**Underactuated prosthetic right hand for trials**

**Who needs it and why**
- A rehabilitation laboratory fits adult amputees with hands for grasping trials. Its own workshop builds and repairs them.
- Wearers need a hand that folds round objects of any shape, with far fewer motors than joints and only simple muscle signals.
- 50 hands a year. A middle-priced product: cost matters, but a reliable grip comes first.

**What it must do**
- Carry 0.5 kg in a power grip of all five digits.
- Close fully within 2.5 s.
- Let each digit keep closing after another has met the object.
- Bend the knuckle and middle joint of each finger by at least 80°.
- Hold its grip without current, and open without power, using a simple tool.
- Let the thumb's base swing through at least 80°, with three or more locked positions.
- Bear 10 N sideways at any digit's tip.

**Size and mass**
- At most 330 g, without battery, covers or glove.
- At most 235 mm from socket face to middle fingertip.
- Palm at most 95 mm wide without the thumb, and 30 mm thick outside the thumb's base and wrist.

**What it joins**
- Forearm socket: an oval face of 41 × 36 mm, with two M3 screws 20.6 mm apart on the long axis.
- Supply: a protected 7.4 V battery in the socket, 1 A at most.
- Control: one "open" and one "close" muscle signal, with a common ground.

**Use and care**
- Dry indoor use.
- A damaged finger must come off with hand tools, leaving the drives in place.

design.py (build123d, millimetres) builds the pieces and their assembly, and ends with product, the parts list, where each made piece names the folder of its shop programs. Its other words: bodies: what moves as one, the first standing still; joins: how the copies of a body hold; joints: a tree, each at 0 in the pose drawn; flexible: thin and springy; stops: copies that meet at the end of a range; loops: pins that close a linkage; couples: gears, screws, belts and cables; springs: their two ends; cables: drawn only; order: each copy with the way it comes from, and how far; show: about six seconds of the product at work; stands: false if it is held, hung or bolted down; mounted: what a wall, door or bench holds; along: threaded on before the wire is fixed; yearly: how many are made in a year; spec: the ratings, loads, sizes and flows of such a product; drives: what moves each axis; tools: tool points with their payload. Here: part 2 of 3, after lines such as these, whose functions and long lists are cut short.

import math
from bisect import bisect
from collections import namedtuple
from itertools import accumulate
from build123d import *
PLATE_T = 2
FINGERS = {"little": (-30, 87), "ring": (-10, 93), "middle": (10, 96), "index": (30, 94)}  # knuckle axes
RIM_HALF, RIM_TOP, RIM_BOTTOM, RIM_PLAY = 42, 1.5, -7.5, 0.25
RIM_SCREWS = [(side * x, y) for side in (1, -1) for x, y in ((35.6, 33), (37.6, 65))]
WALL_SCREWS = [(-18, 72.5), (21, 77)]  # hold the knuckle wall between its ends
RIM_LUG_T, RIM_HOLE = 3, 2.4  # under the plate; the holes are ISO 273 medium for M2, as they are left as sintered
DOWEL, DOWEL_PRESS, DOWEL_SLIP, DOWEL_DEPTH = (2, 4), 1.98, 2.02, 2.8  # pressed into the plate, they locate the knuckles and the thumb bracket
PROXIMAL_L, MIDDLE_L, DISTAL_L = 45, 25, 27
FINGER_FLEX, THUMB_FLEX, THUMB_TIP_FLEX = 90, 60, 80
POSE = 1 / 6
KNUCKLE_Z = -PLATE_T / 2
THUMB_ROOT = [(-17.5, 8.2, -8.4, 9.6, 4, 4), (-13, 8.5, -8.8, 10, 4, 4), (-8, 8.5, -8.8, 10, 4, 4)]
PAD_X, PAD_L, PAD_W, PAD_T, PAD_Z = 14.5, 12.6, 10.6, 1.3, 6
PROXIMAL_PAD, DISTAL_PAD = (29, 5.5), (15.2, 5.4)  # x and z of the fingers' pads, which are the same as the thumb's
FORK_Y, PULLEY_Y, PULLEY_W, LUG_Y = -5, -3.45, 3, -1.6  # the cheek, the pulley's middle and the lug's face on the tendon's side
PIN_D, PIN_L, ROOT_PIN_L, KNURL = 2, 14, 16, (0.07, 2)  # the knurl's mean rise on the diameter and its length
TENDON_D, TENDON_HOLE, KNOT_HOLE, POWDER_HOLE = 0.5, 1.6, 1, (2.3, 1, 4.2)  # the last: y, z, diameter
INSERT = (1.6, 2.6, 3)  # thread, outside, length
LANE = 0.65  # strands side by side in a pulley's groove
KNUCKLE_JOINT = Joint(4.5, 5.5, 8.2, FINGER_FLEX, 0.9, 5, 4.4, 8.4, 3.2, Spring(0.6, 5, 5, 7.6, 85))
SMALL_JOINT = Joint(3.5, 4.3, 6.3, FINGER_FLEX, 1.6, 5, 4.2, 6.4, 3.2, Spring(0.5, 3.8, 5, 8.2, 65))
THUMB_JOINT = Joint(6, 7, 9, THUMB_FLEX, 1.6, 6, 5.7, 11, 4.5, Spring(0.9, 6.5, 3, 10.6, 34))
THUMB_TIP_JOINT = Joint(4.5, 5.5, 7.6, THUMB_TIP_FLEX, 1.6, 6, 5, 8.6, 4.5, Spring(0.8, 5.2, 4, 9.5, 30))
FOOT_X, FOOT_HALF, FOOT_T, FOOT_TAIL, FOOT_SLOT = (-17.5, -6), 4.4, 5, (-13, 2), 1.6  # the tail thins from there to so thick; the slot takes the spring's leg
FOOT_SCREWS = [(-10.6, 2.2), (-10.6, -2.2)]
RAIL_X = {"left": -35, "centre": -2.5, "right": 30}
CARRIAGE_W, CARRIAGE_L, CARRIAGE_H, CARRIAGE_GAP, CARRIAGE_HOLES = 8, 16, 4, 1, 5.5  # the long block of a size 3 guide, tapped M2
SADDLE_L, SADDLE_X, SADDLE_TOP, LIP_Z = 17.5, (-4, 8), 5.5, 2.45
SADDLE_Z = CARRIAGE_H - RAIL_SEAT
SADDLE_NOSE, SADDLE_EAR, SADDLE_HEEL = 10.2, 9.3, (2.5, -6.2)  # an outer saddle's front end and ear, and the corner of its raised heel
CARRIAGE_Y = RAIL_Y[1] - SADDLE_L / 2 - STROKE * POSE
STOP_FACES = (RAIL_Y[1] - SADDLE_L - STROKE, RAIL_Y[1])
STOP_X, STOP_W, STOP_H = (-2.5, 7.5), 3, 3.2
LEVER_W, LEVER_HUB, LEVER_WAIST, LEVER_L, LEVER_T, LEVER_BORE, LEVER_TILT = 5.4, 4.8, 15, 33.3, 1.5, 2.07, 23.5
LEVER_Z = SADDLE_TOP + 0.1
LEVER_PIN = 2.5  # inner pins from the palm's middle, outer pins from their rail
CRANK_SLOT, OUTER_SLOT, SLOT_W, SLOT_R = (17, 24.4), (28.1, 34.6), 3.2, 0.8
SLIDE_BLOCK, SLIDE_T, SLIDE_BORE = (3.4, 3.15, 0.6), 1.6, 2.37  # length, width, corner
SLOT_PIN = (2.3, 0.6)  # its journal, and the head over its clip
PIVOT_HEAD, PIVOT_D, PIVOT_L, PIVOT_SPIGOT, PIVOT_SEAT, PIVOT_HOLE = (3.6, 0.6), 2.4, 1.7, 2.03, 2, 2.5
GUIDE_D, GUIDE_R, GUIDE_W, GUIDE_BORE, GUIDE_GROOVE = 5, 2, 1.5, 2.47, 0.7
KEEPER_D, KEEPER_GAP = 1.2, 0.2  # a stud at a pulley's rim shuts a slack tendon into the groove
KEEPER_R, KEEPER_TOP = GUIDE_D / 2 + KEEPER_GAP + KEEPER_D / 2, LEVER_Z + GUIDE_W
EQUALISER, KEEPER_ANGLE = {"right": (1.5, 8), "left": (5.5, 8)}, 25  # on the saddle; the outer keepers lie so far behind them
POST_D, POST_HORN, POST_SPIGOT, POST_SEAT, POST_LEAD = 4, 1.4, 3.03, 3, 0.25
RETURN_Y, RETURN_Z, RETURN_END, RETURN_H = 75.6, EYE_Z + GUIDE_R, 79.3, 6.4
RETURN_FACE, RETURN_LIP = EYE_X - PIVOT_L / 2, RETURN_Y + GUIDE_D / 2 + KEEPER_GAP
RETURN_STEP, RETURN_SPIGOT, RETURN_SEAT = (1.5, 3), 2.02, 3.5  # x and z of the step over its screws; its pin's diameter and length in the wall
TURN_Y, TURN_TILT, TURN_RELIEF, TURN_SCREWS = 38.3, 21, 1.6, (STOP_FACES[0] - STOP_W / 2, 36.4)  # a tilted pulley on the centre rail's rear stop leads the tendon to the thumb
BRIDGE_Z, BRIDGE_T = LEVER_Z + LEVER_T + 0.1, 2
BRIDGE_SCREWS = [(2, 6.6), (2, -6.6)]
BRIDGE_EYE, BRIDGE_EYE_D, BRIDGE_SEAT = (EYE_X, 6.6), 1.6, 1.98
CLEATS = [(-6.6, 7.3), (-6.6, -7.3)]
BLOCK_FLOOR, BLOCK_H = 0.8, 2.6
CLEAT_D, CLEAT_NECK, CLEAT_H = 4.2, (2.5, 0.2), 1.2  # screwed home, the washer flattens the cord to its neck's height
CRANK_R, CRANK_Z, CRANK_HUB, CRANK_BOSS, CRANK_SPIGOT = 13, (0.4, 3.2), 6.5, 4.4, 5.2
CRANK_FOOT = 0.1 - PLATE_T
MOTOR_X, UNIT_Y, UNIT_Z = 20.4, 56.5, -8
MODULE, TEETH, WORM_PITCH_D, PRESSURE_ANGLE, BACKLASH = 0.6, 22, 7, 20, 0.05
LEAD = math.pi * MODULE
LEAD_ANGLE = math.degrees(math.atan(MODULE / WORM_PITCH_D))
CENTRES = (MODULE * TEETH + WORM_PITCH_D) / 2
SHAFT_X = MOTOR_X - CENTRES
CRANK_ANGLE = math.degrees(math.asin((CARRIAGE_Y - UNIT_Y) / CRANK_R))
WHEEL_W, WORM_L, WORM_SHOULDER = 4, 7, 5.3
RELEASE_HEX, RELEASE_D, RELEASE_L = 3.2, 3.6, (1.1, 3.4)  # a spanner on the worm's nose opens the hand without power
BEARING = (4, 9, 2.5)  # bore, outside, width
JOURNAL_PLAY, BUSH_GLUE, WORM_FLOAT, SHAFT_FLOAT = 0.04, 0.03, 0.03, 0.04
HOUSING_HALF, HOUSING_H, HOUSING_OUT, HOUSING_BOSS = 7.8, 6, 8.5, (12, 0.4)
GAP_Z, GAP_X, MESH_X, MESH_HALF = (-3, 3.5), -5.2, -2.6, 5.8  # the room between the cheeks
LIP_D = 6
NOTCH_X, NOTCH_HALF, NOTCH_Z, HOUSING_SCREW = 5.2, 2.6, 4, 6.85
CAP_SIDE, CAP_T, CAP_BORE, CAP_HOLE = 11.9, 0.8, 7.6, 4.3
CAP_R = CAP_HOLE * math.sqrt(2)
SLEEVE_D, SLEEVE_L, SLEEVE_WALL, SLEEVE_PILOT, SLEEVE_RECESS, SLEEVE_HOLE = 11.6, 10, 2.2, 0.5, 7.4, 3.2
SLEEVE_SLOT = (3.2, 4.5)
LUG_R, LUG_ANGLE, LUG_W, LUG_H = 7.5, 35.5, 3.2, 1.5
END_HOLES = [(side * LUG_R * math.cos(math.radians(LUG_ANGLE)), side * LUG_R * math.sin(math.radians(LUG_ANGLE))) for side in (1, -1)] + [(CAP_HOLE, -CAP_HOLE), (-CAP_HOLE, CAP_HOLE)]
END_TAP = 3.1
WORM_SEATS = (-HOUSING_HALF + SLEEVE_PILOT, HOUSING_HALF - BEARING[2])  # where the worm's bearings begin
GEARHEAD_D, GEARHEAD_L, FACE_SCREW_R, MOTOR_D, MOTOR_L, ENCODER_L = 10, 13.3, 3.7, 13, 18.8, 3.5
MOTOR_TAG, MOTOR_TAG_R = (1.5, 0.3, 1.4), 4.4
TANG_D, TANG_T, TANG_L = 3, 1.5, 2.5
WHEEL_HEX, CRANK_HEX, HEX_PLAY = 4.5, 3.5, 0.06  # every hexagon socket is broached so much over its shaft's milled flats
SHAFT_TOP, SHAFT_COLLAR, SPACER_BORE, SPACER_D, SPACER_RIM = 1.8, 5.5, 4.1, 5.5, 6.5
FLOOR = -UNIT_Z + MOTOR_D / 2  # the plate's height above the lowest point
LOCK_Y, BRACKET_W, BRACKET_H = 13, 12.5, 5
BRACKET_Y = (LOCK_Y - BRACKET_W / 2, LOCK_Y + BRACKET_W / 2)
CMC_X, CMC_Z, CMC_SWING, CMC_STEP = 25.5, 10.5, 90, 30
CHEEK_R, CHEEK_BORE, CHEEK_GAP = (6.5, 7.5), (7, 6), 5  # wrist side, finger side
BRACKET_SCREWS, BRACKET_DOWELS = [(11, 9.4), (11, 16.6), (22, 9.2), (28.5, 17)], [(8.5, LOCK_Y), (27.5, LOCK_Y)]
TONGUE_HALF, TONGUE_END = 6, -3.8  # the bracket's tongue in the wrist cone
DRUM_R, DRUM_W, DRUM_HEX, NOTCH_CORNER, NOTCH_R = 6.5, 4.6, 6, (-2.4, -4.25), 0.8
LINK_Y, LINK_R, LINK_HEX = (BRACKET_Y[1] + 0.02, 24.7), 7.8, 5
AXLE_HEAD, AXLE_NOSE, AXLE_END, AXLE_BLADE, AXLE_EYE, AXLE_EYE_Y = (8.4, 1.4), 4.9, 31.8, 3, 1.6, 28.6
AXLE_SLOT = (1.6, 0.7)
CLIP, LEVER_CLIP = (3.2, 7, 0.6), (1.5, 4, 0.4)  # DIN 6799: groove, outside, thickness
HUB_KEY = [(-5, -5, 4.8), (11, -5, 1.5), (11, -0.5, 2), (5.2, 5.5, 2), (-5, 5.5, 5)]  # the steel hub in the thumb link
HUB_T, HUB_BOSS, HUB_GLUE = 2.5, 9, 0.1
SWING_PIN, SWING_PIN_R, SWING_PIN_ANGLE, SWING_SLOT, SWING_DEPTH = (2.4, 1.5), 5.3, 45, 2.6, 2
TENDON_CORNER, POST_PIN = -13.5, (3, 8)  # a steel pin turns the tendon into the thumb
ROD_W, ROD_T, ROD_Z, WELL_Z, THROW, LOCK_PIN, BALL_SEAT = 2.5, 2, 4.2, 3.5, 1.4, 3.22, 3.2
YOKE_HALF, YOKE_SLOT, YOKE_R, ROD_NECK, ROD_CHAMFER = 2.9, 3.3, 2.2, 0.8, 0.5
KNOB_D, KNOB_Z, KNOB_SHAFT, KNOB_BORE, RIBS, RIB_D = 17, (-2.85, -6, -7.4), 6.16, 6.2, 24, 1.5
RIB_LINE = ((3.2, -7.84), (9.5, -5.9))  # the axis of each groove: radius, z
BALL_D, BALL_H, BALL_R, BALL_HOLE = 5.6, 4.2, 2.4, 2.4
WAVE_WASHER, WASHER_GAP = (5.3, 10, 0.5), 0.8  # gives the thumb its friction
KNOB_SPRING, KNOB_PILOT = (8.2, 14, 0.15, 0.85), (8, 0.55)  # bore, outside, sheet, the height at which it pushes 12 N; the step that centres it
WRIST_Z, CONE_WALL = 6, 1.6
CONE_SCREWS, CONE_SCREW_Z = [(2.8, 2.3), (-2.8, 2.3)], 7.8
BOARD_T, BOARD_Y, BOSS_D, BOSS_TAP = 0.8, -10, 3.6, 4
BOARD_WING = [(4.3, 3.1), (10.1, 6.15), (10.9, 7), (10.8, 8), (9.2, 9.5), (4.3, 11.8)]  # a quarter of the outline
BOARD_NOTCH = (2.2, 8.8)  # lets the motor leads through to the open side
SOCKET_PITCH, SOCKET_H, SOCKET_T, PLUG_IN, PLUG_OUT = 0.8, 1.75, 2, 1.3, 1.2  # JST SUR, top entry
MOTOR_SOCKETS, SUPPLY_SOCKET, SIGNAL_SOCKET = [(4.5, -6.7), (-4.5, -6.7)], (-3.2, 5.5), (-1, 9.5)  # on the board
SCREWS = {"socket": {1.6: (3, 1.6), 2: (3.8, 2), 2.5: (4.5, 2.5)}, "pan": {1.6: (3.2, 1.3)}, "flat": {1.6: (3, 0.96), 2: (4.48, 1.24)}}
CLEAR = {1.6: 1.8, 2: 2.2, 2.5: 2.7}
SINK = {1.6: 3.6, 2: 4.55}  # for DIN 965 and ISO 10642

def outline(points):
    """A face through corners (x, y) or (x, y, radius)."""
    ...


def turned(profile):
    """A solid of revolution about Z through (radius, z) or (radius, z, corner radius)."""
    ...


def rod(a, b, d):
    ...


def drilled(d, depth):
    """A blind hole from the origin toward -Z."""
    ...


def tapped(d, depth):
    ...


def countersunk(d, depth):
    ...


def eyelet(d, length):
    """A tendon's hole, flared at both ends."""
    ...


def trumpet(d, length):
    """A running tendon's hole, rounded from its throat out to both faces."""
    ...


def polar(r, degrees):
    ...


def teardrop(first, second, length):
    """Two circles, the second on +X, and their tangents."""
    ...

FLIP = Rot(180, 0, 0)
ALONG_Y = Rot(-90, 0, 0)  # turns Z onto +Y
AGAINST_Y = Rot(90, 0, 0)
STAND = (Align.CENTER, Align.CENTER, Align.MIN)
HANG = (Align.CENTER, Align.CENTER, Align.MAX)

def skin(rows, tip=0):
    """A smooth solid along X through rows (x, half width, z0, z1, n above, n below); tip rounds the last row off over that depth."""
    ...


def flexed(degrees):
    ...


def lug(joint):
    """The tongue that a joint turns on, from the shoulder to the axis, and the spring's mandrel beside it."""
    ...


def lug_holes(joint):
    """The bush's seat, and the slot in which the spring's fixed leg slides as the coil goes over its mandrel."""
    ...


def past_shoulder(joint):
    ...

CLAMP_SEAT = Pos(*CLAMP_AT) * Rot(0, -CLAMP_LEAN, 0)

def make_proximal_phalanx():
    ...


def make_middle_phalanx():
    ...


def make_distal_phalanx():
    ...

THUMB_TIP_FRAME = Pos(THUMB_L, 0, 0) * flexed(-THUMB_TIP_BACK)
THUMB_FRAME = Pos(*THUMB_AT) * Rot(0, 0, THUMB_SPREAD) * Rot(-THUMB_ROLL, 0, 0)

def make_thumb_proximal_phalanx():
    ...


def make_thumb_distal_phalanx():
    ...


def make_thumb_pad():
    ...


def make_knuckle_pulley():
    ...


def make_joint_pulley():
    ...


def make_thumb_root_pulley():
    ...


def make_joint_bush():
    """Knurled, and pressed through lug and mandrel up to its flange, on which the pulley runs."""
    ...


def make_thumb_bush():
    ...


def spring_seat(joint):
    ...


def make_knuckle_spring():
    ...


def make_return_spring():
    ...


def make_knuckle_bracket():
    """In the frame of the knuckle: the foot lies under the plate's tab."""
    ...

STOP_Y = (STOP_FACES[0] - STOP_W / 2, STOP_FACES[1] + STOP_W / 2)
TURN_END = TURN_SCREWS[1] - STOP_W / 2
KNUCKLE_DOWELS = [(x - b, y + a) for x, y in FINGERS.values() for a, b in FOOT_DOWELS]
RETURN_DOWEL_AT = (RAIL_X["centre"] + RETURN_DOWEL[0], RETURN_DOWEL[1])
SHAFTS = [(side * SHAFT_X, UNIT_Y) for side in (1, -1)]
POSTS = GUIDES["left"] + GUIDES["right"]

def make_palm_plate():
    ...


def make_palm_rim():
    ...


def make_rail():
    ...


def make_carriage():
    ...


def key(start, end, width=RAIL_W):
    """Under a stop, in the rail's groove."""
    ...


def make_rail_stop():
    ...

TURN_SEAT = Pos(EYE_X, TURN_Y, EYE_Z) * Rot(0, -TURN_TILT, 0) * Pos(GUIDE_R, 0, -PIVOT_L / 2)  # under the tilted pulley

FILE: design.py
def make_turn_block():
    """The centre rail's rear stop. The pulley lies on its ramp, and the step beside that is its keeper."""
    wall = -GUIDE_D / 2 - KEEPER_GAP
    on_ramp = lambda along, above: ((p := (TURN_SEAT * Pos(along, 0, above)).position).X, p.Z)
    foot, crest = on_ramp(wall, 0), on_ramp(GUIDE_D / 2, 0)
    step = on_ramp(wall, (STOP_H - foot[1]) / math.cos(math.radians(TURN_TILT)))
    with BuildPart() as part:
        with BuildSketch(Plane.XZ.offset(-STOP_FACES[0])):
            add(outline([(STOP_X[0], 0), (crest[0], 0), crest, foot, step, (STOP_X[0], STOP_H)]))
            with Locations(on_ramp(wall + 0.6, 0.6)):
                Circle(TURN_RELIEF / 2, mode=Mode.SUBTRACT)
        extrude(amount=STOP_FACES[0] - TURN_END)
        add(key(TURN_END, STOP_FACES[0]))
        with Locations(*[(0, y) for y in TURN_SCREWS]):
            Hole(0.8)
        add(TURN_SEAT * rod((0, 0, 0), (0, 0, -5), PIVOT_SEAT), mode=Mode.SUBTRACT)
    return part.part


def saddle(face):
    """A plate on the carriage, with a lip at each end that meets the stops."""
    with BuildPart() as part:
        with BuildSketch(Plane.XY.offset(SADDLE_Z)):
            add(face)
        extrude(amount=SADDLE_TOP - SADDLE_Z)
        lip = (SADDLE_L - CARRIAGE_L) / 2 - 0.05
        with BuildSketch(Plane.XY.offset(LIP_Z)):
            with GridLocations(1, SADDLE_L - lip, 1, 2):
                Rectangle(CARRIAGE_W - 3, lip)
        extrude(amount=SADDLE_Z - LIP_Z)
        hole = countersunk(2, SADDLE_TOP - SADDLE_Z)
        with Locations((0, 0, SADDLE_TOP)):
            with GridLocations(1, CARRIAGE_HOLES, 1, 2):
                add(hole, mode=Mode.SUBTRACT)
    return part.part


def saddle_keepers():
    """One beside each of the equaliser's two seats, and one between them that serves both."""
    (a, y), (b, _) = EQUALISER.values()
    out, back = polar(KEEPER_R, KEEPER_ANGLE)
    return [(a - out, y - back), ((a + b) / 2, y - math.sqrt(KEEPER_R ** 2 - (b - a) ** 2 / 4)), (b + out, y - back)]


def make_outer_saddle():
    (left, right), end, (heel_x, heel_y) = SADDLE_X, SADDLE_L / 2, SADDLE_HEEL
    face = outline([(left, -end, 1.2), (right, -end, 3.5), (right, 4, 2), (SADDLE_EAR, 5.6, 1), (SADDLE_EAR, 7.6, 1), (right - 0.5, SADDLE_NOSE, 1.2), (left, SADDLE_NOSE, 1.2)])
    with BuildPart() as part:
        add(saddle(face))
        with BuildSketch(Plane.XY.offset(SADDLE_TOP)):
            add(face)
            add(outline([(heel_x, -end - 1), (right + 1, -end - 1), (right + 1, heel_y), (heel_x, heel_y, 0.8)]), mode=Mode.INTERSECT)
            with Locations(*saddle_keepers()):
                Circle(KEEPER_D / 2)
        extrude(amount=KEEPER_TOP - SADDLE_TOP)
        with Locations((LEVER_PIN, 0), *EQUALISER.values()):
            Hole(PIVOT_SEAT / 2)
    return part.part


def make_centre_saddle():
    (left, right), end, ear, wall = SADDLE_X, SADDLE_L / 2, CLEATS[0][0] - 1.9, 5.3
    face = outline([(ear, -end, 1), (right, -end, 3.5), (right, end, 1.2), (ear, end, 1), (ear, wall, 1), (left, 4, 1.5), (left, -4, 1.5), (ear, -wall, 1)])
    flank = math.radians(LEVER_TILT) + math.asin((LEVER_W - LEVER_HUB) / 2 / LEVER_WAIST)  # of the left lever at full tilt
    clear = (LEVER_HUB / 2 + 0.15) / math.cos(flank)
    knee, far = (clear - wall) / math.tan(flank), clear + (1 - ear) * math.tan(flank)
    way = [(ear - 1, far), (knee, wall, 2), (4.3, wall), (4.3, end + 1), (right + 1, end + 1)]
    with BuildPart() as part:
        add(saddle(face))
        with BuildSketch(Plane.XY.offset(SADDLE_TOP)):  # two walls, between which the levers swing
            add(face)
            add(outline(way + [(x, -y, *r) for x, y, *r in reversed(way)]), mode=Mode.SUBTRACT)
        extrude(amount=BRIDGE_Z - SADDLE_TOP)
        with Locations(*BRIDGE_SCREWS, *CLEATS):
            Hole(0.8)
    return part.part


BRIDGE_PINS = [(side * LEVER_PIN - RAIL_X["centre"], 0) for side in (1, -1)]


def bridge_outline():
    end = SADDLE_L / 2
    return outline([(-2.2, -end, 1), (4.5, -end, 1.5), (4.5, -4.5, 2), (SADDLE_X[1] + 0.2, -3.5, 2.5), (SADDLE_X[1] + 0.2, end, 1.5), (-2.2, end, 1)])


def make_lever_bridge():
    with BuildPart() as part:
        with BuildSketch():
            add(bridge_outline())
        extrude(amount=BRIDGE_T)
        with Locations(*BRIDGE_PINS):
            Hole(BRIDGE_SEAT / 2)
        add(Pos(*BRIDGE_EYE, BRIDGE_T / 2) * eyelet(BRIDGE_EYE_D, BRIDGE_T), mode=Mode.SUBTRACT)
        hole = countersunk(1.6, BRIDGE_T)
        with Locations(*[(x, y, BRIDGE_T) for x, y in BRIDGE_SCREWS]):
            add(hole, mode=Mode.SUBTRACT)
    return part.part


def make_centre_block():
    """Holds the left lever down, and is the floor of the thumb tendon's cleat."""
    x, end = CLEATS[0][0], CLEATS[0][1] + CLEAT_D / 2
    with BuildPart() as part:
        with BuildSketch():
            add(outline([(-2.4, -end, 1), (-2.4, end, 1), (x - CLEAT_D / 2, end, 2), (x - CLEAT_D / 2, 5.2, 0.8), (-12.4, 5.2, 2.8),
                         (-12.4, -5.2, 2.8), (x - CLEAT_D / 2, -5.2, 0.8), (x - CLEAT_D / 2, -end, 2)]))
        extrude(amount=BLOCK_FLOOR)
        with BuildSketch(Plane.XY.offset(BLOCK_FLOOR)):
            add(outline([(-2.4, -6.5), (-2.4, 6.5), (x + 2.2, 6.5), (x + 2.2, -6.5)]))
        extrude(amount=BLOCK_H - BLOCK_FLOOR)
        with BuildSketch(Plane.XY.offset(BLOCK_FLOOR)):
            add(outline([(x - 1.6, -4.8, 0.8), (x - 1.6, 4.8, 0.8), (-12, 4.8, 2.5), (-12, -4.8, 2.5)]))
        extrude(amount=BRIDGE_T - BLOCK_FLOOR)
        with Locations(*CLEATS):
            Hole(CLEAR[1.6] / 2)
    return part.part


def make_cleat_washer():
    (neck, low), bore = CLEAT_NECK, CLEAR[1.6] / 2
    return turned([(bore, 0), (neck / 2, 0), (neck / 2, low), (CLEAT_D / 2, low), (CLEAT_D / 2, CLEAT_H), (bore, CLEAT_H)])


def lever_blank(stock=0):
    """stock: what the laser leaves in the slots for broaching."""
    taper = teardrop(LEVER_HUB, LEVER_W, LEVER_WAIST)
    with BuildSketch() as sketch:
        add(taper)
        with Locations(((LEVER_WAIST + LEVER_L) / 2, 0)):
            SlotCenterToCenter(LEVER_L - LEVER_WAIST, LEVER_W)
        for start, end in (CRANK_SLOT, OUTER_SLOT):
            with Locations(((start + end) / 2, 0)):
                RectangleRounded(end - start - 2 * stock, SLOT_W - 2 * stock, SLOT_R - stock, mode=Mode.SUBTRACT)
    return sketch.sketch


def make_balance_lever():
    blank = lever_blank()
    with BuildPart() as part:
        with BuildSketch():
            add(blank)
        extrude(amount=LEVER_T)
        Hole(LEVER_BORE / 2)
    return part.part


def make_slide_block():
    """Turns on its pin and slides in a lever's slot, flat on the flank."""
    with BuildPart() as part:
        with BuildSketch():
            RectangleRounded(*SLIDE_BLOCK)
        extrude(amount=SLIDE_T)
        Hole(SLIDE_BORE / 2)
    return part.part


CLIP_GROOVE = LEVER_CLIP[2] + 0.1


def journal_profile():
    """What a slide block turns on, with the groove for its clip."""
    (d, head), groove, top = SLOT_PIN, LEVER_CLIP[0] / 2, PIVOT_L + CLIP_GROOVE
    return [(d / 2, 0), (d / 2, PIVOT_L), (groove, PIVOT_L), (groove, top), (d / 2, top), (d / 2, top + head), (0, top + head)]


def slot_pin_profile():
    return pivot_profile()[:4] + journal_profile()


def make_slot_pin():
    return turned(slot_pin_profile())


def pivot_profile(spigot=PIVOT_SPIGOT, seat=PIVOT_L):
    (head, high), r = PIVOT_HEAD, spigot / 2
    return [(0, -seat), (r - 0.15, -seat), (r, 0.25 - seat), (r, 0), (PIVOT_D / 2, 0), (PIVOT_D / 2, PIVOT_L), (head / 2, PIVOT_L), (head / 2, PIVOT_L + high), (0, PIVOT_L + high)]


def make_pivot_pin():
    return turned(pivot_profile())


def make_return_pin():
    """Both strands of the thumb tendon pull on it."""
    return turned(pivot_profile(RETURN_SPIGOT, RETURN_SEAT))


def guide_profile():
    a, b, root = GUIDE_W / 2, GUIDE_GROOVE / 2, GUIDE_R - TENDON_D / 2
    return [(GUIDE_BORE / 2, -a), (GUIDE_D / 2, -a), (GUIDE_D / 2, -b), (root, -b), (root, b), (GUIDE_D / 2, b), (GUIDE_D / 2, a), (GUIDE_BORE / 2, a)]


def make_guide_pulley():
    return turned(guide_profile())


POST_FOOT = 0.1 - PLATE_T


def make_guide_post():
    r, face = POST_SPIGOT / 2, teardrop(POST_D, POST_HORN, KEEPER_R)
    with BuildPart() as part:
        with BuildSketch():
            add(face)
        extrude(amount=SADDLE_TOP)
        add(rod((KEEPER_R, 0, SADDLE_TOP), (KEEPER_R, 0, KEEPER_TOP), KEEPER_D))
        add(turned([(0, POST_FOOT), (r - POST_LEAD, POST_FOOT), (r, POST_FOOT + POST_LEAD), (r, 0), (0, 0)]))
        add(Pos(0, 0, SADDLE_TOP) * drilled(PIVOT_SEAT, PIVOT_HOLE), mode=Mode.SUBTRACT)
    return part.part


def hexagon(across):
    return outline([polar(across / math.sqrt(3), 60 * k) for k in range(6)])


def make_crank():
    """In one piece with its pin, which carries the drive's whole force both ways."""
    low, high = CRANK_Z
    lean = math.degrees(math.asin((CRANK_HUB - CRANK_BOSS) / 2 / CRANK_R))
    hub, boss = polar(CRANK_HUB / 2, 90 - lean), polar(CRANK_BOSS / 2, 90 - lean)
    with BuildPart() as part:
        with BuildSketch(Plane.XY.offset(low)):
            Circle(CRANK_HUB / 2)
            add(outline([hub, (hub[0], -hub[1]), (CRANK_R + boss[0], -boss[1]), (CRANK_R + boss[0], boss[1])]))
        extrude(amount=high - low)
        add(rod((CRANK_R, 0, low), (CRANK_R, 0, SADDLE_TOP), CRANK_BOSS))
        add(rod((0, 0, CRANK_FOOT), (0, 0, low), CRANK_SPIGOT))
        with BuildSketch(Plane.XY.offset(-PLATE_T)):
            add(hexagon(CRANK_HEX + HEX_PLAY))
        extrude(amount=high + PLATE_T, mode=Mode.SUBTRACT)
        add(Pos(0, 0, high) * countersunk(2, 2), mode=Mode.SUBTRACT)
        with Locations((CRANK_R, 0, SADDLE_TOP)):
            add(turned([(0, 0), *journal_profile()]))
    return part.part


# ---------------------------------------------------------------- actuation unit


def make_worm_housing():
    """The same on both ends, so that it serves left and right."""
    half, high = HOUSING_HALF, HOUSING_H
    with BuildPart() as part:
        with BuildSketch(Plane.XY.offset(-high)):
            add(outline([(-CENTRES, -half), (HOUSING_OUT, -half, 0.5), (HOUSING_OUT, half, 0.5), (-CENTRES, half)]))
            with Locations((-CENTRES, 0)):
                Circle(half)
        extrude(amount=2 * high)
        add(rod((-CENTRES, 0, -high), (-CENTRES, 0, -high - HOUSING_BOSS[1]), HOUSING_BOSS[0]))
        with Locations((GAP_X, 0, GAP_Z[0])):
            Box(20, 20, GAP_Z[1] - GAP_Z[0], align=(Align.MAX, Align.CENTER, Align.MIN), mode=Mode.SUBTRACT)
        with BuildSketch(Plane.YZ.offset(GAP_X)):  # the wheel reaches the worm here
            with Locations((0, sum(GAP_Z) / 2)):
                RectangleRounded(2 * MESH_HALF, GAP_Z[1] - GAP_Z[0], 2.1)
        extrude(amount=MESH_X - GAP_X, mode=Mode.SUBTRACT)
        add(rod((0, -half, 0), (0, half, 0), BEARING[1]), mode=Mode.SUBTRACT)
        for d, z0, z1 in ((BEARING[1], GAP_Z[1], high), (BEARING[1], GAP_Z[0] - BEARING[2], GAP_Z[0]), (LIP_D, -high - HOUSING_BOSS[1], GAP_Z[0])):
            add(rod((-CENTRES, 0, z0), (-CENTRES, 0, z1), d), mode=Mode.SUBTRACT)
        with BuildSketch(Plane.XY.offset(-high)):  # the notch for the outer screw
            add(outline([(NOTCH_X, -NOTCH_HALF, 1.6), (12, -NOTCH_HALF), (12, NOTCH_HALF), (NOTCH_X, NOTCH_HALF, 1.6)]))
        extrude(amount=high + NOTCH_Z, mode=Mode.SUBTRACT)
        add(rod((HOUSING_SCREW, 0, 0), (HOUSING_SCREW, 0, high), CLEAR[1.6]), mode=Mode.SUBTRACT)
        add([rod((-CENTRES, side * CAP_R, GAP_Z[1]), (-CENTRES, side * CAP_R, high), 1.6) for side in (1, -1)], mode=Mode.SUBTRACT)
        hole = tapped(1.6, END_TAP)
        with Locations(*[Pos(x, side * half, z) * turn for x, z in END_HOLES for side, turn in ((1, ALONG_Y), (-1, AGAINST_Y))]):
            add(hole, mode=Mode.SUBTRACT)
    return part.part


def cap_face():
    with BuildSketch() as sketch:
        RectangleRounded(CAP_SIDE, CAP_SIDE, 1.6)
        Circle(CAP_BORE / 2, mode=Mode.SUBTRACT)
        with Locations((CAP_HOLE, CAP_HOLE), (-CAP_HOLE, -CAP_HOLE)):
            Circle(CLEAR[1.6] / 2, mode=Mode.SUBTRACT)
    return sketch.sketch


def make_bearing_cap():
    face = cap_face()
    with BuildPart() as part:
        with BuildSketch():
            add(face)
        extrude(amount=CAP_T)
    return part.part


def sleeve_profile():
    bore, pilot = GEARHEAD_D / 2 + 0.025, BEARING[1] / 2 - 0.02
    return [(SLEEVE_HOLE / 2, 0), (SLEEVE_RECESS / 2, 0), (SLEEVE_RECESS / 2, SLEEVE_PILOT), (pilot, SLEEVE_PILOT), (pilot, 0), (SLEEVE_D / 2, 0), (SLEEVE_D / 2, -SLEEVE_L),
            (bore + 0.3, -SLEEVE_L), (bore, 0.3 - SLEEVE_L), (bore, -SLEEVE_WALL), (SLEEVE_HOLE / 2, -SLEEVE_WALL)]


def make_motor_sleeve():
    with BuildPart() as part:
        add(turned(sleeve_profile()))
        with BuildSketch(Plane.XY.offset(-LUG_H)):
            SlotCenterToCenter(2 * LUG_R, LUG_W)
            Circle(SLEEVE_D / 2 - 0.5, mode=Mode.SUBTRACT)
            with GridLocations(2 * LUG_R, 1, 2, 1):
                Circle(CLEAR[1.6] / 2, mode=Mode.SUBTRACT)
        extrude(amount=LUG_H)
        for side in (1, -1):
            add(Pos(0, side * FACE_SCREW_R) * countersunk(1.6, SLEEVE_WALL), mode=Mode.SUBTRACT)
            add(Pos(0, side * FACE_SCREW_R) * Solid.make_cone(SINK[1.6] / 2, SINK[1.6] / 2 + 0.8, 0.8), mode=Mode.SUBTRACT)
        with Locations((0, 0, -SLEEVE_L)):
            Box(SLEEVE_SLOT[0], SLEEVE_D + 1, SLEEVE_SLOT[1], align=STAND, mode=Mode.SUBTRACT)
    return part.part


WORM_GROOVE = LEAD / 2 + BACKLASH - 2 * 1.25 * MODULE * math.tan(math.radians(PRESSURE_ANGLE))  # its width at the root


def worm_profile(stock=0):
    """stock: what the journals and their shoulders keep for grinding."""
    r, shoulder, outside, nose = BEARING[0] / 2, WORM_SHOULDER / 2, WORM_PITCH_D / 2 + MODULE, RELEASE_D / 2
    low, rear, front, end = WORM_SEATS[0], WORM_SEATS[0] + BEARING[2] + WORM_FLOAT - stock, WORM_SEATS[1] + stock, HOUSING_HALF + RELEASE_L[1]
    return [(0, low), (r - 0.2, low), (r + stock, low + 0.2 + stock), (r + stock, rear), (shoulder, rear), (shoulder, -WORM_L / 2), (outside, -WORM_L / 2),
            (outside, WORM_L / 2), (shoulder, WORM_L / 2), (shoulder, front), (r + stock, front), (r + stock, HOUSING_HALF - stock), (nose, HOUSING_HALF + r - nose), (nose, end), (0, end)]


def make_worm():
    """Right-handed, one start; at z = 0 the groove lies on +X."""
    root, out = WORM_PITCH_D / 2 - 1.25 * MODULE, WORM_PITCH_D / 2 + MODULE + 0.15
    top = WORM_GROOVE / 2 + (out - root) * math.tan(math.radians(PRESSURE_ANGLE))
    with BuildPart() as groove:
        with BuildLine() as path:
            Helix(LEAD, LEAD, WORM_PITCH_D / 2)
        with BuildSketch(Plane.XZ):
            add(outline([(root, -WORM_GROOVE / 2), (out, -top), (out, top), (root, WORM_GROOVE / 2)]))
        sweep(path=path.line, is_frenet=True)
    with BuildPart() as part:
        add(Rot(0, 0, 100) * turned(worm_profile()))
        for k in range(-3, 3):
            add(Pos(0, 0, k * LEAD) * groove.part, mode=Mode.SUBTRACT)
        with Locations((0, 0, WORM_SEATS[0])):  # the gearhead's tang drives it by this slot
            Box(BEARING[0] + 0.2, TANG_T + 0.05, TANG_L - 0.1, align=STAND, mode=Mode.SUBTRACT)
        add(flats(RELEASE_HEX, *[HOUSING_HALF + z for z in RELEASE_L]), mode=Mode.SUBTRACT)
    return part.part

def wheel_face():
    """Involute teeth, the first on +X."""
    pitch = MODULE * TEETH / 2
    base, root, tip = pitch * math.cos(math.radians(PRESSURE_ANGLE)), pitch - 1.25 * MODULE, pitch + MODULE
    involute = lambda r: math.degrees(math.tan(a := math.acos(base / r)) - a)
    half = lambda r: 90 / TEETH + involute(pitch) - involute(max(r, base))
    with BuildSketch() as sketch:
        with BuildLine():
            for k in range(TEETH):
                at = lambda r, side, k=k: polar(r, 360 * k / TEETH + side * half(r))
                for side in (1, -1):
                    Line(at(root, side), at(base, side))
                    ThreePointArc(at(base, side), at(pitch, side), at(tip, side))
                Line(at(tip, -1), at(tip, 1))
                Line(at(root, 1), at(root, -1, k + 1))
        make_face()
    return sketch.sketch.face()


def make_worm_wheel():
    """A helical wheel without a throat, case-hardened; its phosphate coat eases the running-in."""
    twist = math.degrees(WHEEL_W * math.tan(math.radians(LEAD_ANGLE)) / (MODULE * TEETH / 2))
    face = wheel_face()
    with BuildPart() as part:
        loft([Pos(0, 0, side * WHEEL_W / 2) * Rot(0, 0, side * twist / 2) * face for side in (-1, 1)], ruled=True)
        with BuildSketch():
            add(hexagon(WHEEL_HEX + HEX_PLAY))
        extrude(amount=WHEEL_W, both=True, mode=Mode.SUBTRACT)
    return part.part


SHAFT_Z = (UNIT_Z + GAP_Z[0] - BEARING[2], UNIT_Z - WHEEL_W / 2 + 0.1, UNIT_Z + WHEEL_W / 2, UNIT_Z + GAP_Z[1] - SHAFT_FLOAT, CRANK_FOOT)  # where its steps begin
SHAFT_TAP = 4.3


def shaft_profile(stock=0):
    """stock: what the journals keep a side for grinding."""
    r, wheel = (BEARING[0] - JOURNAL_PLAY) / 2 + stock, WHEEL_HEX / math.sqrt(3) - 0.02
    a, b, c, d, _ = SHAFT_Z
    return [(0, a), (r - 0.2 - stock, a), (r, a + 0.2 + stock), (r, b), (wheel, b), (wheel, c), (SHAFT_COLLAR / 2, c), (SHAFT_COLLAR / 2, d), (r, d),
            (r, SHAFT_TOP - 0.2 - stock), (r - 0.2 - stock, SHAFT_TOP), (0, SHAFT_TOP)]


def flats(across, z0, z1):
    """What is milled from a round to leave a hexagon."""
    with BuildPart() as cut:
        with BuildSketch(Plane.XY.offset(z0)):
            Circle(across)
            add(hexagon(across), mode=Mode.SUBTRACT)
        extrude(amount=z1 - z0)
    return cut.part


def make_output_shaft():
    with BuildPart() as part:
        add(turned(shaft_profile()))
        add([flats(WHEEL_HEX, SHAFT_Z[1], SHAFT_Z[2]), flats(CRANK_HEX, SHAFT_Z[4], SHAFT_TOP)], mode=Mode.SUBTRACT)
        add(Pos(0, 0, SHAFT_TOP) * tapped(2, SHAFT_TAP), mode=Mode.SUBTRACT)
    return part.part


SPACER_T = -GAP_Z[0] - WHEEL_W / 2 - 2 * SHAFT_FLOAT


def ring(bore, outside, width):
    return turned([(bore / 2, 0), (outside / 2, 0), (outside / 2, width), (bore / 2, width)])


def spacer_profile():
    bore = SPACER_BORE / 2
    return [(bore, 0), (SPACER_D / 2, 0), (SPACER_D / 2, 0.3), (SPACER_RIM / 2, 0.3), (SPACER_RIM / 2, SPACER_T), (bore, SPACER_T)]


def make_spacer_ring():
    """Its rim carries the wheel, its hub runs on the lower bush."""
    return turned(spacer_profile())


def shaft_bush_profile():
    bore, r, width = BEARING[0] / 2, (BEARING[1] - BUSH_GLUE) / 2, BEARING[2]
    return [(bore, width), (r - 0.3, width), (r, width - 0.3), (r, 0.3), (r - 0.3, 0), (bore, 0)]


def make_shaft_bush():
    """The output shaft only rocks, under 280 N, which would dent a ball bearing of this size."""
    return turned(shaft_bush_profile())


def make_bearing_ring(inner):
    bore, outside, width = BEARING
    step = bore + 0.33 * (outside - bore)
    if inner:
        return ring(bore, step, width)
    a, b, c = step / 2 + 0.03, outside / 2 - 0.7, outside / 2
    return turned([(a, 0.25), (b, 0.25), (b, 0), (c, 0), (c, width), (b, width), (b, width - 0.25), (a, width - 0.25)])


def make_gearhead():
    with BuildPart() as part:
        add(turned([(0, -3), (TANG_D / 2 + 0.03, -3), (TANG_D / 2 + 0.03, 0), (GEARHEAD_D / 2, 0), (GEARHEAD_D / 2, -GEARHEAD_L), (0, -GEARHEAD_L)]))
        add([rod((0, side * FACE_SCREW_R, 0), (0, side * FACE_SCREW_R, -2.5), 1.6) for side in (1, -1)], mode=Mode.SUBTRACT)
    return part.part


def make_motor():
    end = -GEARHEAD_L - MOTOR_L
    with BuildPart() as part:
        add(turned([(0, -GEARHEAD_L), (MOTOR_D / 2, -GEARHEAD_L, 0.6), (MOTOR_D / 2, end, 0.3), (0, end)]))
        with BuildSketch(Plane.XY.offset(end)):  # brush cap with the encoder
            RegularPolygon(MOTOR_D / 2 - 0.9, 10, major_radius=False)
        extrude(amount=-ENCODER_L)
        with Locations(*[(0, side * MOTOR_TAG_R, end - ENCODER_L) for side in (1, -1)]):
            Box(*MOTOR_TAG, align=HANG)
    return part.part


def make_gearhead_shaft():
    neck = SLEEVE_WALL + SLEEVE_PILOT - 0.1
    with BuildPart() as part:
        add(rod((0, 0, -2.95), (0, 0, neck + TANG_L - 0.1), TANG_D))
        with Locations(*[(0, side * (TANG_T / 2 + 1), neck) for side in (1, -1)]):
            Box(4, 2, TANG_L, align=STAND, mode=Mode.SUBTRACT)
    return part.part


# ---------------------------------------------------------------- thumb base and its lock

CHEEK_Y = [(BRACKET_Y[0], LOCK_Y - CHEEK_GAP / 2), (LOCK_Y + CHEEK_GAP / 2, BRACKET_Y[1])]
ROD_TIP = CMC_X + NOTCH_CORNER[0] - 0.05 - THROW  # from the middle of the yoke
BRACKET_TAP = 3.6


def yoke_pocket():
    x, a, b, w, mouth = YOKE_HALF + THROW + 0.2, -KNOB_BORE / 2 - 0.2, THROW + YOKE_HALF + 0.2, ROD_W / 2 + 0.04, ROD_NECK + 0.1
    return [(-x, a, YOKE_R), (x, a, 1), (x, -w, mouth), (CMC_X, -w), (CMC_X, w), (x, w, mouth), (x, b, YOKE_R), (-x, b, YOKE_R)]


def make_thumb_bracket():
    (near, far), r = BRACKET_Y, BRACKET_W / 2
    with BuildPart() as part:
        with BuildSketch():
            add(outline([(0, near), (CMC_X + CHEEK_R[0], near), (CMC_X + CHEEK_R[0], far), (0, far)]))
            with Locations((0, LOCK_Y)):
                Circle(r)
            add(outline([(-TONGUE_HALF, TONGUE_END, 0.8), (TONGUE_HALF, TONGUE_END, 0.8), (TONGUE_HALF, LOCK_Y), (-TONGUE_HALF, LOCK_Y)]))
        extrude(amount=BRACKET_H)
        for (y0, y1), radius, bore in zip(CHEEK_Y, CHEEK_R, CHEEK_BORE):
            with BuildSketch(Plane.XZ.offset(-y1)):
                with Locations((CMC_X, CMC_Z)):
                    Circle(radius)
                add(outline([(CMC_X - radius - 3, 1), (CMC_X + CHEEK_R[0], 1), (CMC_X + CHEEK_R[0], CMC_Z), (CMC_X - radius, CMC_Z), (CMC_X - radius, BRACKET_H, 2.1), (CMC_X - radius - 3, BRACKET_H)]))
                with Locations((CMC_X, CMC_Z)):
                    Circle(bore / 2, mode=Mode.SUBTRACT)
            extrude(amount=y1 - y0)
        with BuildSketch(Plane.XY.offset(ROD_Z)):  # the yoke's pocket, and the lock rod's groove with a mouth that clears the rod's neck
            with Locations((0, LOCK_Y)):
                add(outline(yoke_pocket()))
        extrude(amount=BRACKET_H - ROD_Z, mode=Mode.SUBTRACT)
        with BuildSketch(Plane.XY.offset(WELL_Z)):  # the drum's well
            add(outline([(CMC_X - 5.5, CHEEK_Y[0][1], 1.6), (40, CHEEK_Y[0][1]), (40, CHEEK_Y[1][0]), (CMC_X - 5.5, CHEEK_Y[1][0], 1.6)]))
        extrude(amount=BRACKET_H - WELL_Z, mode=Mode.SUBTRACT)
        with BuildSketch(Plane.XZ.offset(-far)):  # the hub's pin runs in this slot, and stops at its ends
            with BuildLine(mode=Mode.PRIVATE) as arc:
                CenterArc((CMC_X, CMC_Z), SWING_PIN_R, SWING_PIN_ANGLE + 1, CMC_SWING - 2)
            SlotArc(arc.edge(), SWING_SLOT)
        extrude(amount=SWING_DEPTH, mode=Mode.SUBTRACT)
        add(rod((0, LOCK_Y, 0), (0, LOCK_Y, ROD_Z), KNOB_BORE), mode=Mode.SUBTRACT)
        add([rod((x, y, 0), (x, y, BRACKET_H), d) for places, d in ((CONE_SCREWS, 2.5), (BRACKET_DOWELS, DOWEL_SLIP)) for x, y in places], mode=Mode.SUBTRACT)
        hole = tapped(2, BRACKET_TAP)
        with Locations(*[Pos(x, y, 0) * FLIP for x, y in BRACKET_SCREWS]):
            add(hole, mode=Mode.SUBTRACT)
    return part.part


def make_lock_drum():
    """Seen from the wrist; one notch for each place of the thumb."""
    x, y = NOTCH_CORNER
    with BuildPart() as part:
        with BuildSketch():
            Circle(DRUM_R)
            notch = outline([(x, y, NOTCH_R), (x, -DRUM_R - 1), (-DRUM_R, -DRUM_R - 1), (-DRUM_R, y)])
            for angle in range(0, CMC_SWING + 1, CMC_STEP):
                add(Rot(0, 0, -angle) * notch, mode=Mode.SUBTRACT)
            add(hexagon(DRUM_HEX + HEX_PLAY), mode=Mode.SUBTRACT)
        extrude(amount=DRUM_W / 2, both=True)
    return part.part


AXLE_Z = (BRACKET_Y[0] - 0.02, CHEEK_Y[0][1] + 0.1, CHEEK_Y[1][0] - 0.1, LINK_Y[0] - 0.2, LINK_Y[1] - WASHER_GAP - 0.1)  # where its steps begin
AXLE_BLADE_Y = LINK_Y[1] + 1.4


def axle_profile():
    (head, high), near, far, nose = AXLE_HEAD, CHEEK_BORE[0] / 2 - 0.02, CHEEK_BORE[1] / 2 - 0.02, AXLE_NOSE / 2
    a, _, c, _, e = AXLE_Z
    return [(0, a - high), (head / 2 - 0.6, a - high), (head / 2, a - high + 0.6), (head / 2, a), (near, a), (near, c), (far, c), (far, e), (nose, e), (nose, AXLE_END - 0.8), (nose - 0.8, AXLE_END), (0, AXLE_END)]


def make_cmc_axle():
    a, b, c, d, e = AXLE_Z
    with BuildPart() as part:
        add(turned(axle_profile()))
        add([flats(DRUM_HEX, b, c), flats(LINK_HEX, d, e)], mode=Mode.SUBTRACT)
        add(Pos(0, 0, LINK_Y[1]) * ring(CLIP[0], 6, CLIP[2] + 0.1), mode=Mode.SUBTRACT)
        with Locations(*[(side * (AXLE_BLADE / 2 + 1.5), 0, AXLE_BLADE_Y) for side in (1, -1)]):
            Box(3, 6, AXLE_END - AXLE_BLADE_Y, align=STAND, mode=Mode.SUBTRACT)
        add(Pos(0, 0, AXLE_EYE_Y) * Rot(0, 90, 0) * trumpet(AXLE_EYE, AXLE_BLADE), mode=Mode.SUBTRACT)  # the thumb tendon crosses the axis here
        with Locations((0, 0, a - AXLE_HEAD[1])):
            Box(10, *AXLE_SLOT, align=STAND, mode=Mode.SUBTRACT)
    return part.part


def make_clip(size):
    groove, outside, thick = size
    mouth, lips = 0.42 * groove, 0.6 * groove
    with BuildPart() as part:
        add(ring(groove, outside, thick))
        with BuildSketch():
            add(outline([(0, -mouth), (0.38 * groove, -mouth), (0.57 * outside, -lips), (0.57 * outside, lips), (0.38 * groove, mouth), (0, mouth)]))
        extrude(amount=thick, mode=Mode.SUBTRACT)
    return part.part


def thumb_tendon_turn():
    """The eye on the CMC axis, the corner in the link, the ways in and out, and the place of the pin inside that corner."""
    eye = Vector(CMC_X, AXLE_EYE_Y, CMC_Z)
    corner = (THUMB_FRAME * Pos(TENDON_CORNER, PULLEY_Y - LANE / 2, THUMB_JOINT.arm)).position
    way_in, way_out = (corner - eye).normalized(), Plane(THUMB_FRAME).x_dir
    half = math.radians(way_in.get_angle(way_out) / 2)
    centre = corner + (way_out - way_in).normalized() * ((POST_PIN[0] + TENDON_D) / 2 + 0.05) / math.cos(half)
    up = way_in.cross(way_out).normalized()
    return eye, corner, way_in, way_out, Plane(centre, z_dir=up * math.copysign(1, up.Z))


HUB_L = LINK_Y[1] - WASHER_GAP - LINK_Y[0]
HUB_SEAT = Pos(CMC_X, LINK_Y[0], CMC_Z) * AGAINST_Y


def make_link_hub():
    """Seen from the wrist. It takes the thumb's torque to the axle, the washer's push to the cheek, and with its pin the end stops."""
    with BuildPart() as part:
        with BuildSketch():
            add(outline(HUB_KEY))
        extrude(amount=-HUB_T)
        Cylinder(HUB_BOSS / 2, HUB_L, align=HANG)
        with Locations(polar(SWING_PIN_R, SWING_PIN_ANGLE)):
            Cylinder(SWING_PIN[0] / 2, SWING_PIN[1], align=STAND)
        with BuildSketch():
            add(hexagon(LINK_HEX + HEX_PLAY))
        extrude(amount=-HUB_L, mode=Mode.SUBTRACT)
    return part.part


def make_thumb_link():
    near, far = LINK_Y
    eye, corner, way_in, way_out, post = thumb_tendon_turn()
    with BuildPart() as part:
        with BuildSketch(Plane.XZ.offset(-far)):
            with Locations((CMC_X, CMC_Z)):
                Circle(LINK_R)
                Rectangle(17, 2 * LINK_R, align=(Align.MIN, Align.CENTER))
        extrude(amount=far - near)
        add(THUMB_FRAME * skin(THUMB_ROOT))
        add(THUMB_FRAME * past_shoulder(THUMB_JOINT), mode=Mode.SUBTRACT)
        add(THUMB_FRAME * lug(THUMB_JOINT))
        add(Solid.make_box(40, 20, 40, Plane((20, near - 20, -10))), mode=Mode.SUBTRACT)
        add(Solid.make_box(40, 30, 10, Plane((20, 10, RIM_TOP - 10))), mode=Mode.SUBTRACT)
        add(rod((CMC_X, far - WASHER_GAP - 0.3, CMC_Z), (CMC_X, AXLE_END + 2, CMC_Z), WAVE_WASHER[1] + 0.5), mode=Mode.SUBTRACT)
        add(rod((CMC_X, near, CMC_Z), (CMC_X, far, CMC_Z), HUB_BOSS + 2 * HUB_GLUE), mode=Mode.SUBTRACT)
        with BuildSketch(Plane(HUB_SEAT)):
            add(outline(HUB_KEY))
            offset(amount=HUB_GLUE)
        extrude(amount=-HUB_T - HUB_GLUE, mode=Mode.SUBTRACT)
        add([THUMB_FRAME * hole for hole in lug_holes(THUMB_JOINT)], mode=Mode.SUBTRACT)
        add([rod(eye, corner + way_in * 0.8, TENDON_HOLE + 0.2), rod(corner - way_out * 0.4, corner + way_out * 6, TENDON_HOLE)], mode=Mode.SUBTRACT)
        add(post * Pos(0, 0, 10) * drilled(POST_PIN[0], 10 + POST_PIN[1] / 2 + 0.7), mode=Mode.SUBTRACT)
    return part.part


def make_lock_rod():
    a, b, w = YOKE_HALF, THROW + YOKE_HALF, ROD_W / 2
    with BuildPart() as part:
        with BuildSketch():
            add(outline([(-a, -a, YOKE_R), (a, -a, 0.8), (a, -w, ROD_NECK), (ROD_TIP, -w), (ROD_TIP, w), (a, w, ROD_NECK), (a, b, YOKE_R), (-a, b, YOKE_R)]))
            with Locations((0, THROW / 2)):
                SlotCenterToCenter(THROW, YOKE_SLOT, rotation=90, mode=Mode.SUBTRACT)
        extrude(amount=ROD_T)
        chamfer(part.faces().sort_by(Axis.X)[-1].edges().sort_by(Axis.Z)[-1], ROD_CHAMFER)
    return part.part


def knob_profile():
    (back, rim, crown), r = KNOB_Z, KNOB_SHAFT / 2
    top, pilot, step = ROD_Z + ROD_T + BALL_HOLE - 0.5, KNOB_PILOT[0] / 2, back + KNOB_PILOT[1]
    return [(0, crown), (2, crown), (KNOB_D / 2, rim), (KNOB_D / 2, back), (pilot, back), (pilot, step), (r, step), (r, top), (0, top)]


def make_lock_knob():
    """The ribbed disc, its spindle, and the eccentric pin that works the lock rod."""
    (r0, z0), (r1, z1) = RIB_LINE
    length = math.hypot(r1 - r0, z1 - z0)
    groove = Plane((r1, 0, z1), z_dir=(r0 - r1, 0, z0 - z1)) * turned([(0, 0), (RIB_D / 2, 0), (RIB_D / 2, length + RIB_D / 2, RIB_D / 2 - 0.01), (0, length + RIB_D / 2)])
    with BuildPart() as part:
        add(turned(knob_profile()))
        with BuildSketch(Plane.XY.offset(ROD_Z - 0.1)):
            Circle(KNOB_SHAFT)
            with Locations((THROW, 0)):
                Circle(LOCK_PIN / 2, mode=Mode.SUBTRACT)
        extrude(amount=6, mode=Mode.SUBTRACT)
        with PolarLocations(0, RIBS, start_angle=180 / RIBS):
            add(groove, mode=Mode.SUBTRACT)
    return part.part


def make_wave_washer():
    return ring(*WAVE_WASHER)


def make_knob_spring():
    """Three waves, at its working height."""
    bore, outside, sheet, high = KNOB_SPRING
    wave = lambda d: Edge.make_spline([(*polar(d / 2, a), (high - sheet) / 2 * (1 + math.cos(math.radians(3 * a)))) for a in range(0, 360, 10)], periodic=True)
    with BuildPart() as part:
        extrude(Face.make_surface_from_curves(wave(bore), wave(outside)), amount=sheet, dir=(0, 0, 1))
    return part.part


def make_lock_ball():
    with BuildPart() as part:
        add(turned([(0, 0), (BALL_D / 2, 0), (BALL_D / 2, BALL_H, BALL_R), (0, BALL_H)]))
        add(FLIP * drilled(BALL_SEAT, BALL_HOLE), mode=Mode.SUBTRACT)
    return part.part


# ---------------------------------------------------------------- electrics and standard parts


def board_corners():
    wing = BOARD_WING + [(-x, y) for x, y in reversed(BOARD_WING)]
    (half, deep), lower, edge = BOARD_NOTCH, [(-x, -y) for x, y in wing], -BOARD_WING[-1][1]
    return wing + lower[:len(BOARD_WING)] + [(-half, edge), (-half, -deep - 0.8), (0.8 - half, -deep), (half - 0.8, -deep), (half, -deep - 0.8), (half, edge)] + lower[len(BOARD_WING):]


def make_driver_board():
    """Waisted, to lie between the cone's lobes."""
    with BuildPart() as part:
        with BuildSketch():
            add(outline(board_corners()))
            Circle(CLEAR[1.6] / 2, mode=Mode.SUBTRACT)
        extrude(amount=BOARD_T)
    return part.part


def plug_width(ways):
    return SOCKET_PITCH * (ways - 1) + 1.6


def make_socket(ways):
    """The mouth lies at z = 0 and looks along +Z."""
    with BuildPart() as part:
        Box(plug_width(ways) + 1.4, SOCKET_T, SOCKET_H, align=HANG)
        Box(plug_width(ways), 1.1, PLUG_IN, align=HANG, mode=Mode.SUBTRACT)
    return part.part


def make_plug(ways):
    with BuildPart() as part:
        Box(plug_width(ways) + 0.04, 1.1, PLUG_IN, align=HANG)
        Box(plug_width(ways) + 0.6, 1.5, PLUG_OUT, align=STAND)
    return part.part


def make_screw(kind, d, length):
    head, high = SCREWS[kind][d]
    tip = [(0, -length), (d / 2 - 0.2, -length), (d / 2, 0.2 - length)]
    with BuildPart() as part:
        if kind == "flat":
            rim = (head - d) / 2 - high  # where the 90 degree cone ends
            add(turned(tip + [(d / 2, -high), *[(head / 2, rim)] * (rim < -0.01), (head / 2, 0), (0, 0)]))
        else:
            add(turned(tip + [(d / 2, 0), (head / 2, 0), (head / 2, high, 0.6 if kind == "pan" else 0.15), (0, high)]))
        with BuildSketch(Plane.XY.offset(0 if kind == "flat" else high)):
            if kind == "socket" or d > 1.6:
                add(hexagon(1.3 if kind == "flat" else 2 if d > 2 else 1.5))
            else:
                Rectangle(1.6, 0.4)
                Rectangle(0.4, 1.6)
        extrude(amount=-0.55 * high, mode=Mode.SUBTRACT)
    return part.part


def make_insert():
    thread, outside, length = INSERT
    return turned([(thread / 2, 0), (outside / 2, 0), (outside / 2, -length), (thread / 2, -length)])


def make_dowel(d, length):
    c = d / 10
    return turned([(0, 0), (d / 2 - c, 0), (d / 2, c), (d / 2, length - c), (d / 2 - c, length), (0, length)])


def make_knurled_pin(d, length):
    """The knurl is on the end at z = 0, which goes in last."""
    (rise, band), r, c = KNURL, d / 2, d / 10
    return turned([(0, 0), (r - c, 0), (r + rise / 2, c), (r + rise / 2, band - c), (r, band), (r, length - c), (r - c, length), (0, length)])


# ---------------------------------------------------------------- places

HAND = Pos(0, 0, FLOOR)
SIDES = {"right": 1, "left": -1}
KNUCKLES = [HAND * Pos(x, y, KNUCKLE_Z) * Rot(0, 0, 90) for x, y in FINGERS.values()]
BEND = flexed(FINGER_FLEX * POSE)
PIPS = [place * BEND * Pos(PROXIMAL_L, 0, 0) for place in KNUCKLES]
DIPS = [place * BEND * Pos(MIDDLE_L, 0, 0) for place in PIPS]
THUMB_MCP = HAND * THUMB_FRAME
THUMB_PROXIMAL = THUMB_MCP * flexed(THUMB_FLEX * POSE)
THUMB_IP = THUMB_PROXIMAL * THUMB_TIP_FRAME
THUMB_DISTAL = THUMB_IP * flexed(THUMB_TIP_FLEX * POSE)
HINGE_AT = KNUCKLES + PIPS + DIPS + [THUMB_IP, THUMB_MCP]  # each with its joint straight
HINGE_KINDS = [KNUCKLE_JOINT] * 4 + [SMALL_JOINT] * 8 + [THUMB_TIP_JOINT, THUMB_JOINT]
PULLEY_SEAT = Pos(0, PULLEY_Y, 0) * ALONG_Y
CLAMPS = [place * BEND * CLAMP_SEAT for place in PIPS + DIPS]
PADS = [place * BEND * Pos(x, 0, z) for places, (x, z) in ((KNUCKLES, PROXIMAL_PAD), (DIPS, DISTAL_PAD)) for place in places]

RAILS = [HAND * Pos(x, 0, 0) for x in RAIL_X.values()]
CARRIAGES = LEFT, CENTRE, RIGHT = [place * Pos(0, CARRIAGE_Y, 0) for place in RAILS]
STOPS = [place * Pos(0, y, 0) for y in STOP_Y for place in RAILS[::2]]
LEVERS = [HAND * Rot(0, 0, 90 - 90 * side) * Pos(LEVER_PIN, side * CARRIAGE_Y, LEVER_Z) for side in SIDES.values()]
CRANKS = [HAND * Pos(side * SHAFT_X, UNIT_Y, 0) * Rot(0, 0, 90 - side * (90 - CRANK_ANGLE)) for side in SIDES.values()]
RETURN_PIN, TURN_PIN = RAILS[1] * Pos(RETURN_FACE, RETURN_Y, RETURN_Z) * Rot(0, 90, 0), RAILS[1] * TURN_SEAT
GUIDE_PINS = [HAND * Pos(x, y, SADDLE_TOP) for x, y in POSTS] + [TURN_PIN, RIGHT * Pos(*EQUALISER["right"], SADDLE_TOP), LEFT * Pos(*EQUALISER["left"], SADDLE_TOP), RETURN_PIN]
SLOT_PINS = [place * Pos(LEVER_PIN, 0, SADDLE_TOP) for place in (RIGHT, LEFT)] + [Pos((place * Pos(CRANK_R, 0, SADDLE_TOP)).position) for place in CRANKS]

HOUSINGS = [HAND * Pos(side * MOTOR_X, UNIT_Y, UNIT_Z) * Rot(0, 0, 90 - 90 * side) for side in SIDES.values()]
WORM_LINES = [HAND * Pos(side * MOTOR_X, UNIT_Y, UNIT_Z) * ALONG_Y for side in SIDES.values()]
WORM_TURNS = [Rot(0, 0, 90 + 90 * side - TEETH * CRANK_ANGLE) for side in SIDES.values()]
SLEEVES = [line * Pos(0, 0, -HOUSING_HALF) * Rot(0, 0, -side * LUG_ANGLE) for line, side in zip(WORM_LINES, SIDES.values())]
GEARHEADS = [place * Pos(0, 0, -SLEEVE_WALL) for place in SLEEVES]
WORM_CAPS = [line * Pos(0, 0, HOUSING_HALF) * Rot(0, 0, 45 - 45 * side) for line, side in zip(WORM_LINES, SIDES.values())]
WHEEL_CAPS = [HAND * Pos(x, y, -PLATE_T) * Rot(0, 0, 45) for x, y in SHAFTS]
BEARINGS = [line * Pos(0, 0, z) for line in WORM_LINES for z in WORM_SEATS]
SHAFT_BUSHES = [HAND * Pos(x, y, z) for z in (UNIT_Z + GAP_Z[1], SHAFT_Z[0]) for x, y in SHAFTS]

CMC = HAND * Pos(CMC_X, 0, CMC_Z) * ALONG_Y
LOCK = HAND * Pos(0, LOCK_Y, 0)
BOARD = HAND * Pos(0, BOARD_Y, WRIST_Z) * AGAINST_Y
*MOTOR_MOUTHS, SUPPLY_MOUTH, SIGNAL_MOUTH = [BOARD * Pos(x, y, BOARD_T + SOCKET_H) for x, y in (*MOTOR_SOCKETS, SUPPLY_SOCKET, SIGNAL_SOCKET)]


def from_back(places, z=-PLATE_T):
    return [HAND * Pos(x, y, z) * FLIP for x, y in places]


if __name__ == "__main__":
    proximal, middle, distal, knuckle = make_proximal_phalanx(), make_middle_phalanx(), make_distal_phalanx(), make_knuckle_bracket()
    knuckle_pulley, joint_pulley, bush, thumb_bush = make_knuckle_pulley(), make_joint_pulley(), make_joint_bush(), make_thumb_bush()
    knuckle_spring, spring, insert = make_knuckle_spring(), make_return_spring(), make_insert()
    rail, carriage, stop, outer_saddle, lever = make_rail(), make_carriage(), make_rail_stop(), make_outer_saddle(), make_balance_lever()
    pivot, guide, post, cleat, crank = make_pivot_pin(), make_guide_pulley(), make_guide_post(), make_cleat_washer(), make_crank()
    slot_pin, slide_block, lever_clip = make_slot_pin(), make_slide_block(), make_clip(LEVER_CLIP)
    housing, cap, sleeve, worm, wheel = make_worm_housing(), make_bearing_cap(), make_motor_sleeve(), make_worm(), make_worm_wheel()
    shaft, spacer, motor, gearhead, gearhead_shaft = make_output_shaft(), make_spacer_ring(), make_motor(), make_gearhead(), make_gearhead_shaft()
    outer_ring, inner_ring, shaft_bush, pad = make_bearing_ring(False), make_bearing_ring(True), make_shaft_bush(), make_thumb_pad()
    hinge_pin, root_pin, dowel = make_knurled_pin(PIN_D, PIN_L), make_knurled_pin(PIN_D, ROOT_PIN_L), make_dowel(*DOWEL)
    motor_socket, motor_plug = make_socket(6), make_plug(6)
    flat_4, flat_5, flat_m2_short, flat_m2 = make_screw("flat", 1.6, 4), make_screw("flat", 1.6, 5), make_screw("flat", 2, 3), make_screw("flat", 2, 5)
    pan_3, pan_4, pan_5 = make_screw("pan", 1.6, 3), make_screw("pan", 1.6, 4), make_screw("pan", 1.6, 5)
    socket_4, socket_m2, socket_m2_long, cone_screw = make_screw("socket", 1.6, 4), make_screw("socket", 2, 5), make_screw("socket", 2, 8), make_screw("socket", 2.5, 6)
    assembly = Compound(children=[
        HAND * make_palm_plate(),  # Palm plate-1
        HAND * make_palm_rim(),  # Palm rim-1
        *[place * socket_m2 for place in from_back(RIM_SCREWS + WALL_SCREWS, -PLATE_T - RIM_LUG_T)],  # Rim screw
        *[place * dowel for place in from_back(KNUCKLE_DOWELS, 0)],  # Knuckle dowel
        *[HAND * Pos(x, y, -PLATE_T) * dowel for x, y in BRACKET_DOWELS],  # Bracket dowel
        HAND * Pos(*RETURN_DOWEL_AT, -PLATE_T) * dowel,  # Return dowel-1
        *[place * knuckle for place in KNUCKLES],  # Knuckle bracket
        *[place * Pos(x, y, -PLATE_T / 2 - FOOT_T) * FLIP * socket_m2_long for place in KNUCKLES for x, y in FOOT_SCREWS],  # Knuckle screw
        *[place * BEND * proximal for place in KNUCKLES],  # Proximal phalanx
        *[place * BEND * middle for place in PIPS],  # Middle phalanx
        *[place * BEND * distal for place in DIPS],  # Distal phalanx
        THUMB_PROXIMAL * make_thumb_proximal_phalanx(),  # Thumb proximal phalanx-1
        THUMB_DISTAL * make_thumb_distal_phalanx(),  # Thumb distal phalanx-1
        THUMB_DISTAL * Pos(PAD_X, 0, PAD_Z) * pad,  # Thumb pad-1
        *[place * pad for place in PADS],  # Finger pad
        *[place * PULLEY_SEAT * knuckle_pulley for place in KNUCKLES],  # Knuckle pulley
        *[place * PULLEY_SEAT * joint_pulley for place in PIPS],  # Joint pulley
        *[place * PULLEY_SEAT * joint_pulley for place in DIPS],  # Tip pulley
        THUMB_IP * PULLEY_SEAT * knuckle_pulley,  # Thumb tip pulley-1
        THUMB_MCP * PULLEY_SEAT * make_thumb_root_pulley(),  # Thumb root pulley-1
        *[place * ALONG_Y * bush for place in KNUCKLES + PIPS + DIPS],  # Joint bush
        *[place * ALONG_Y * thumb_bush for place in (THUMB_IP, THUMB_MCP)],  # Thumb bush
        *[place * spring_seat(KNUCKLE_JOINT) * knuckle_spring for place in KNUCKLES],  # Knuckle spring
        *[place * spring_seat(SMALL_JOINT) * spring for place in PIPS + DIPS],  # Return spring
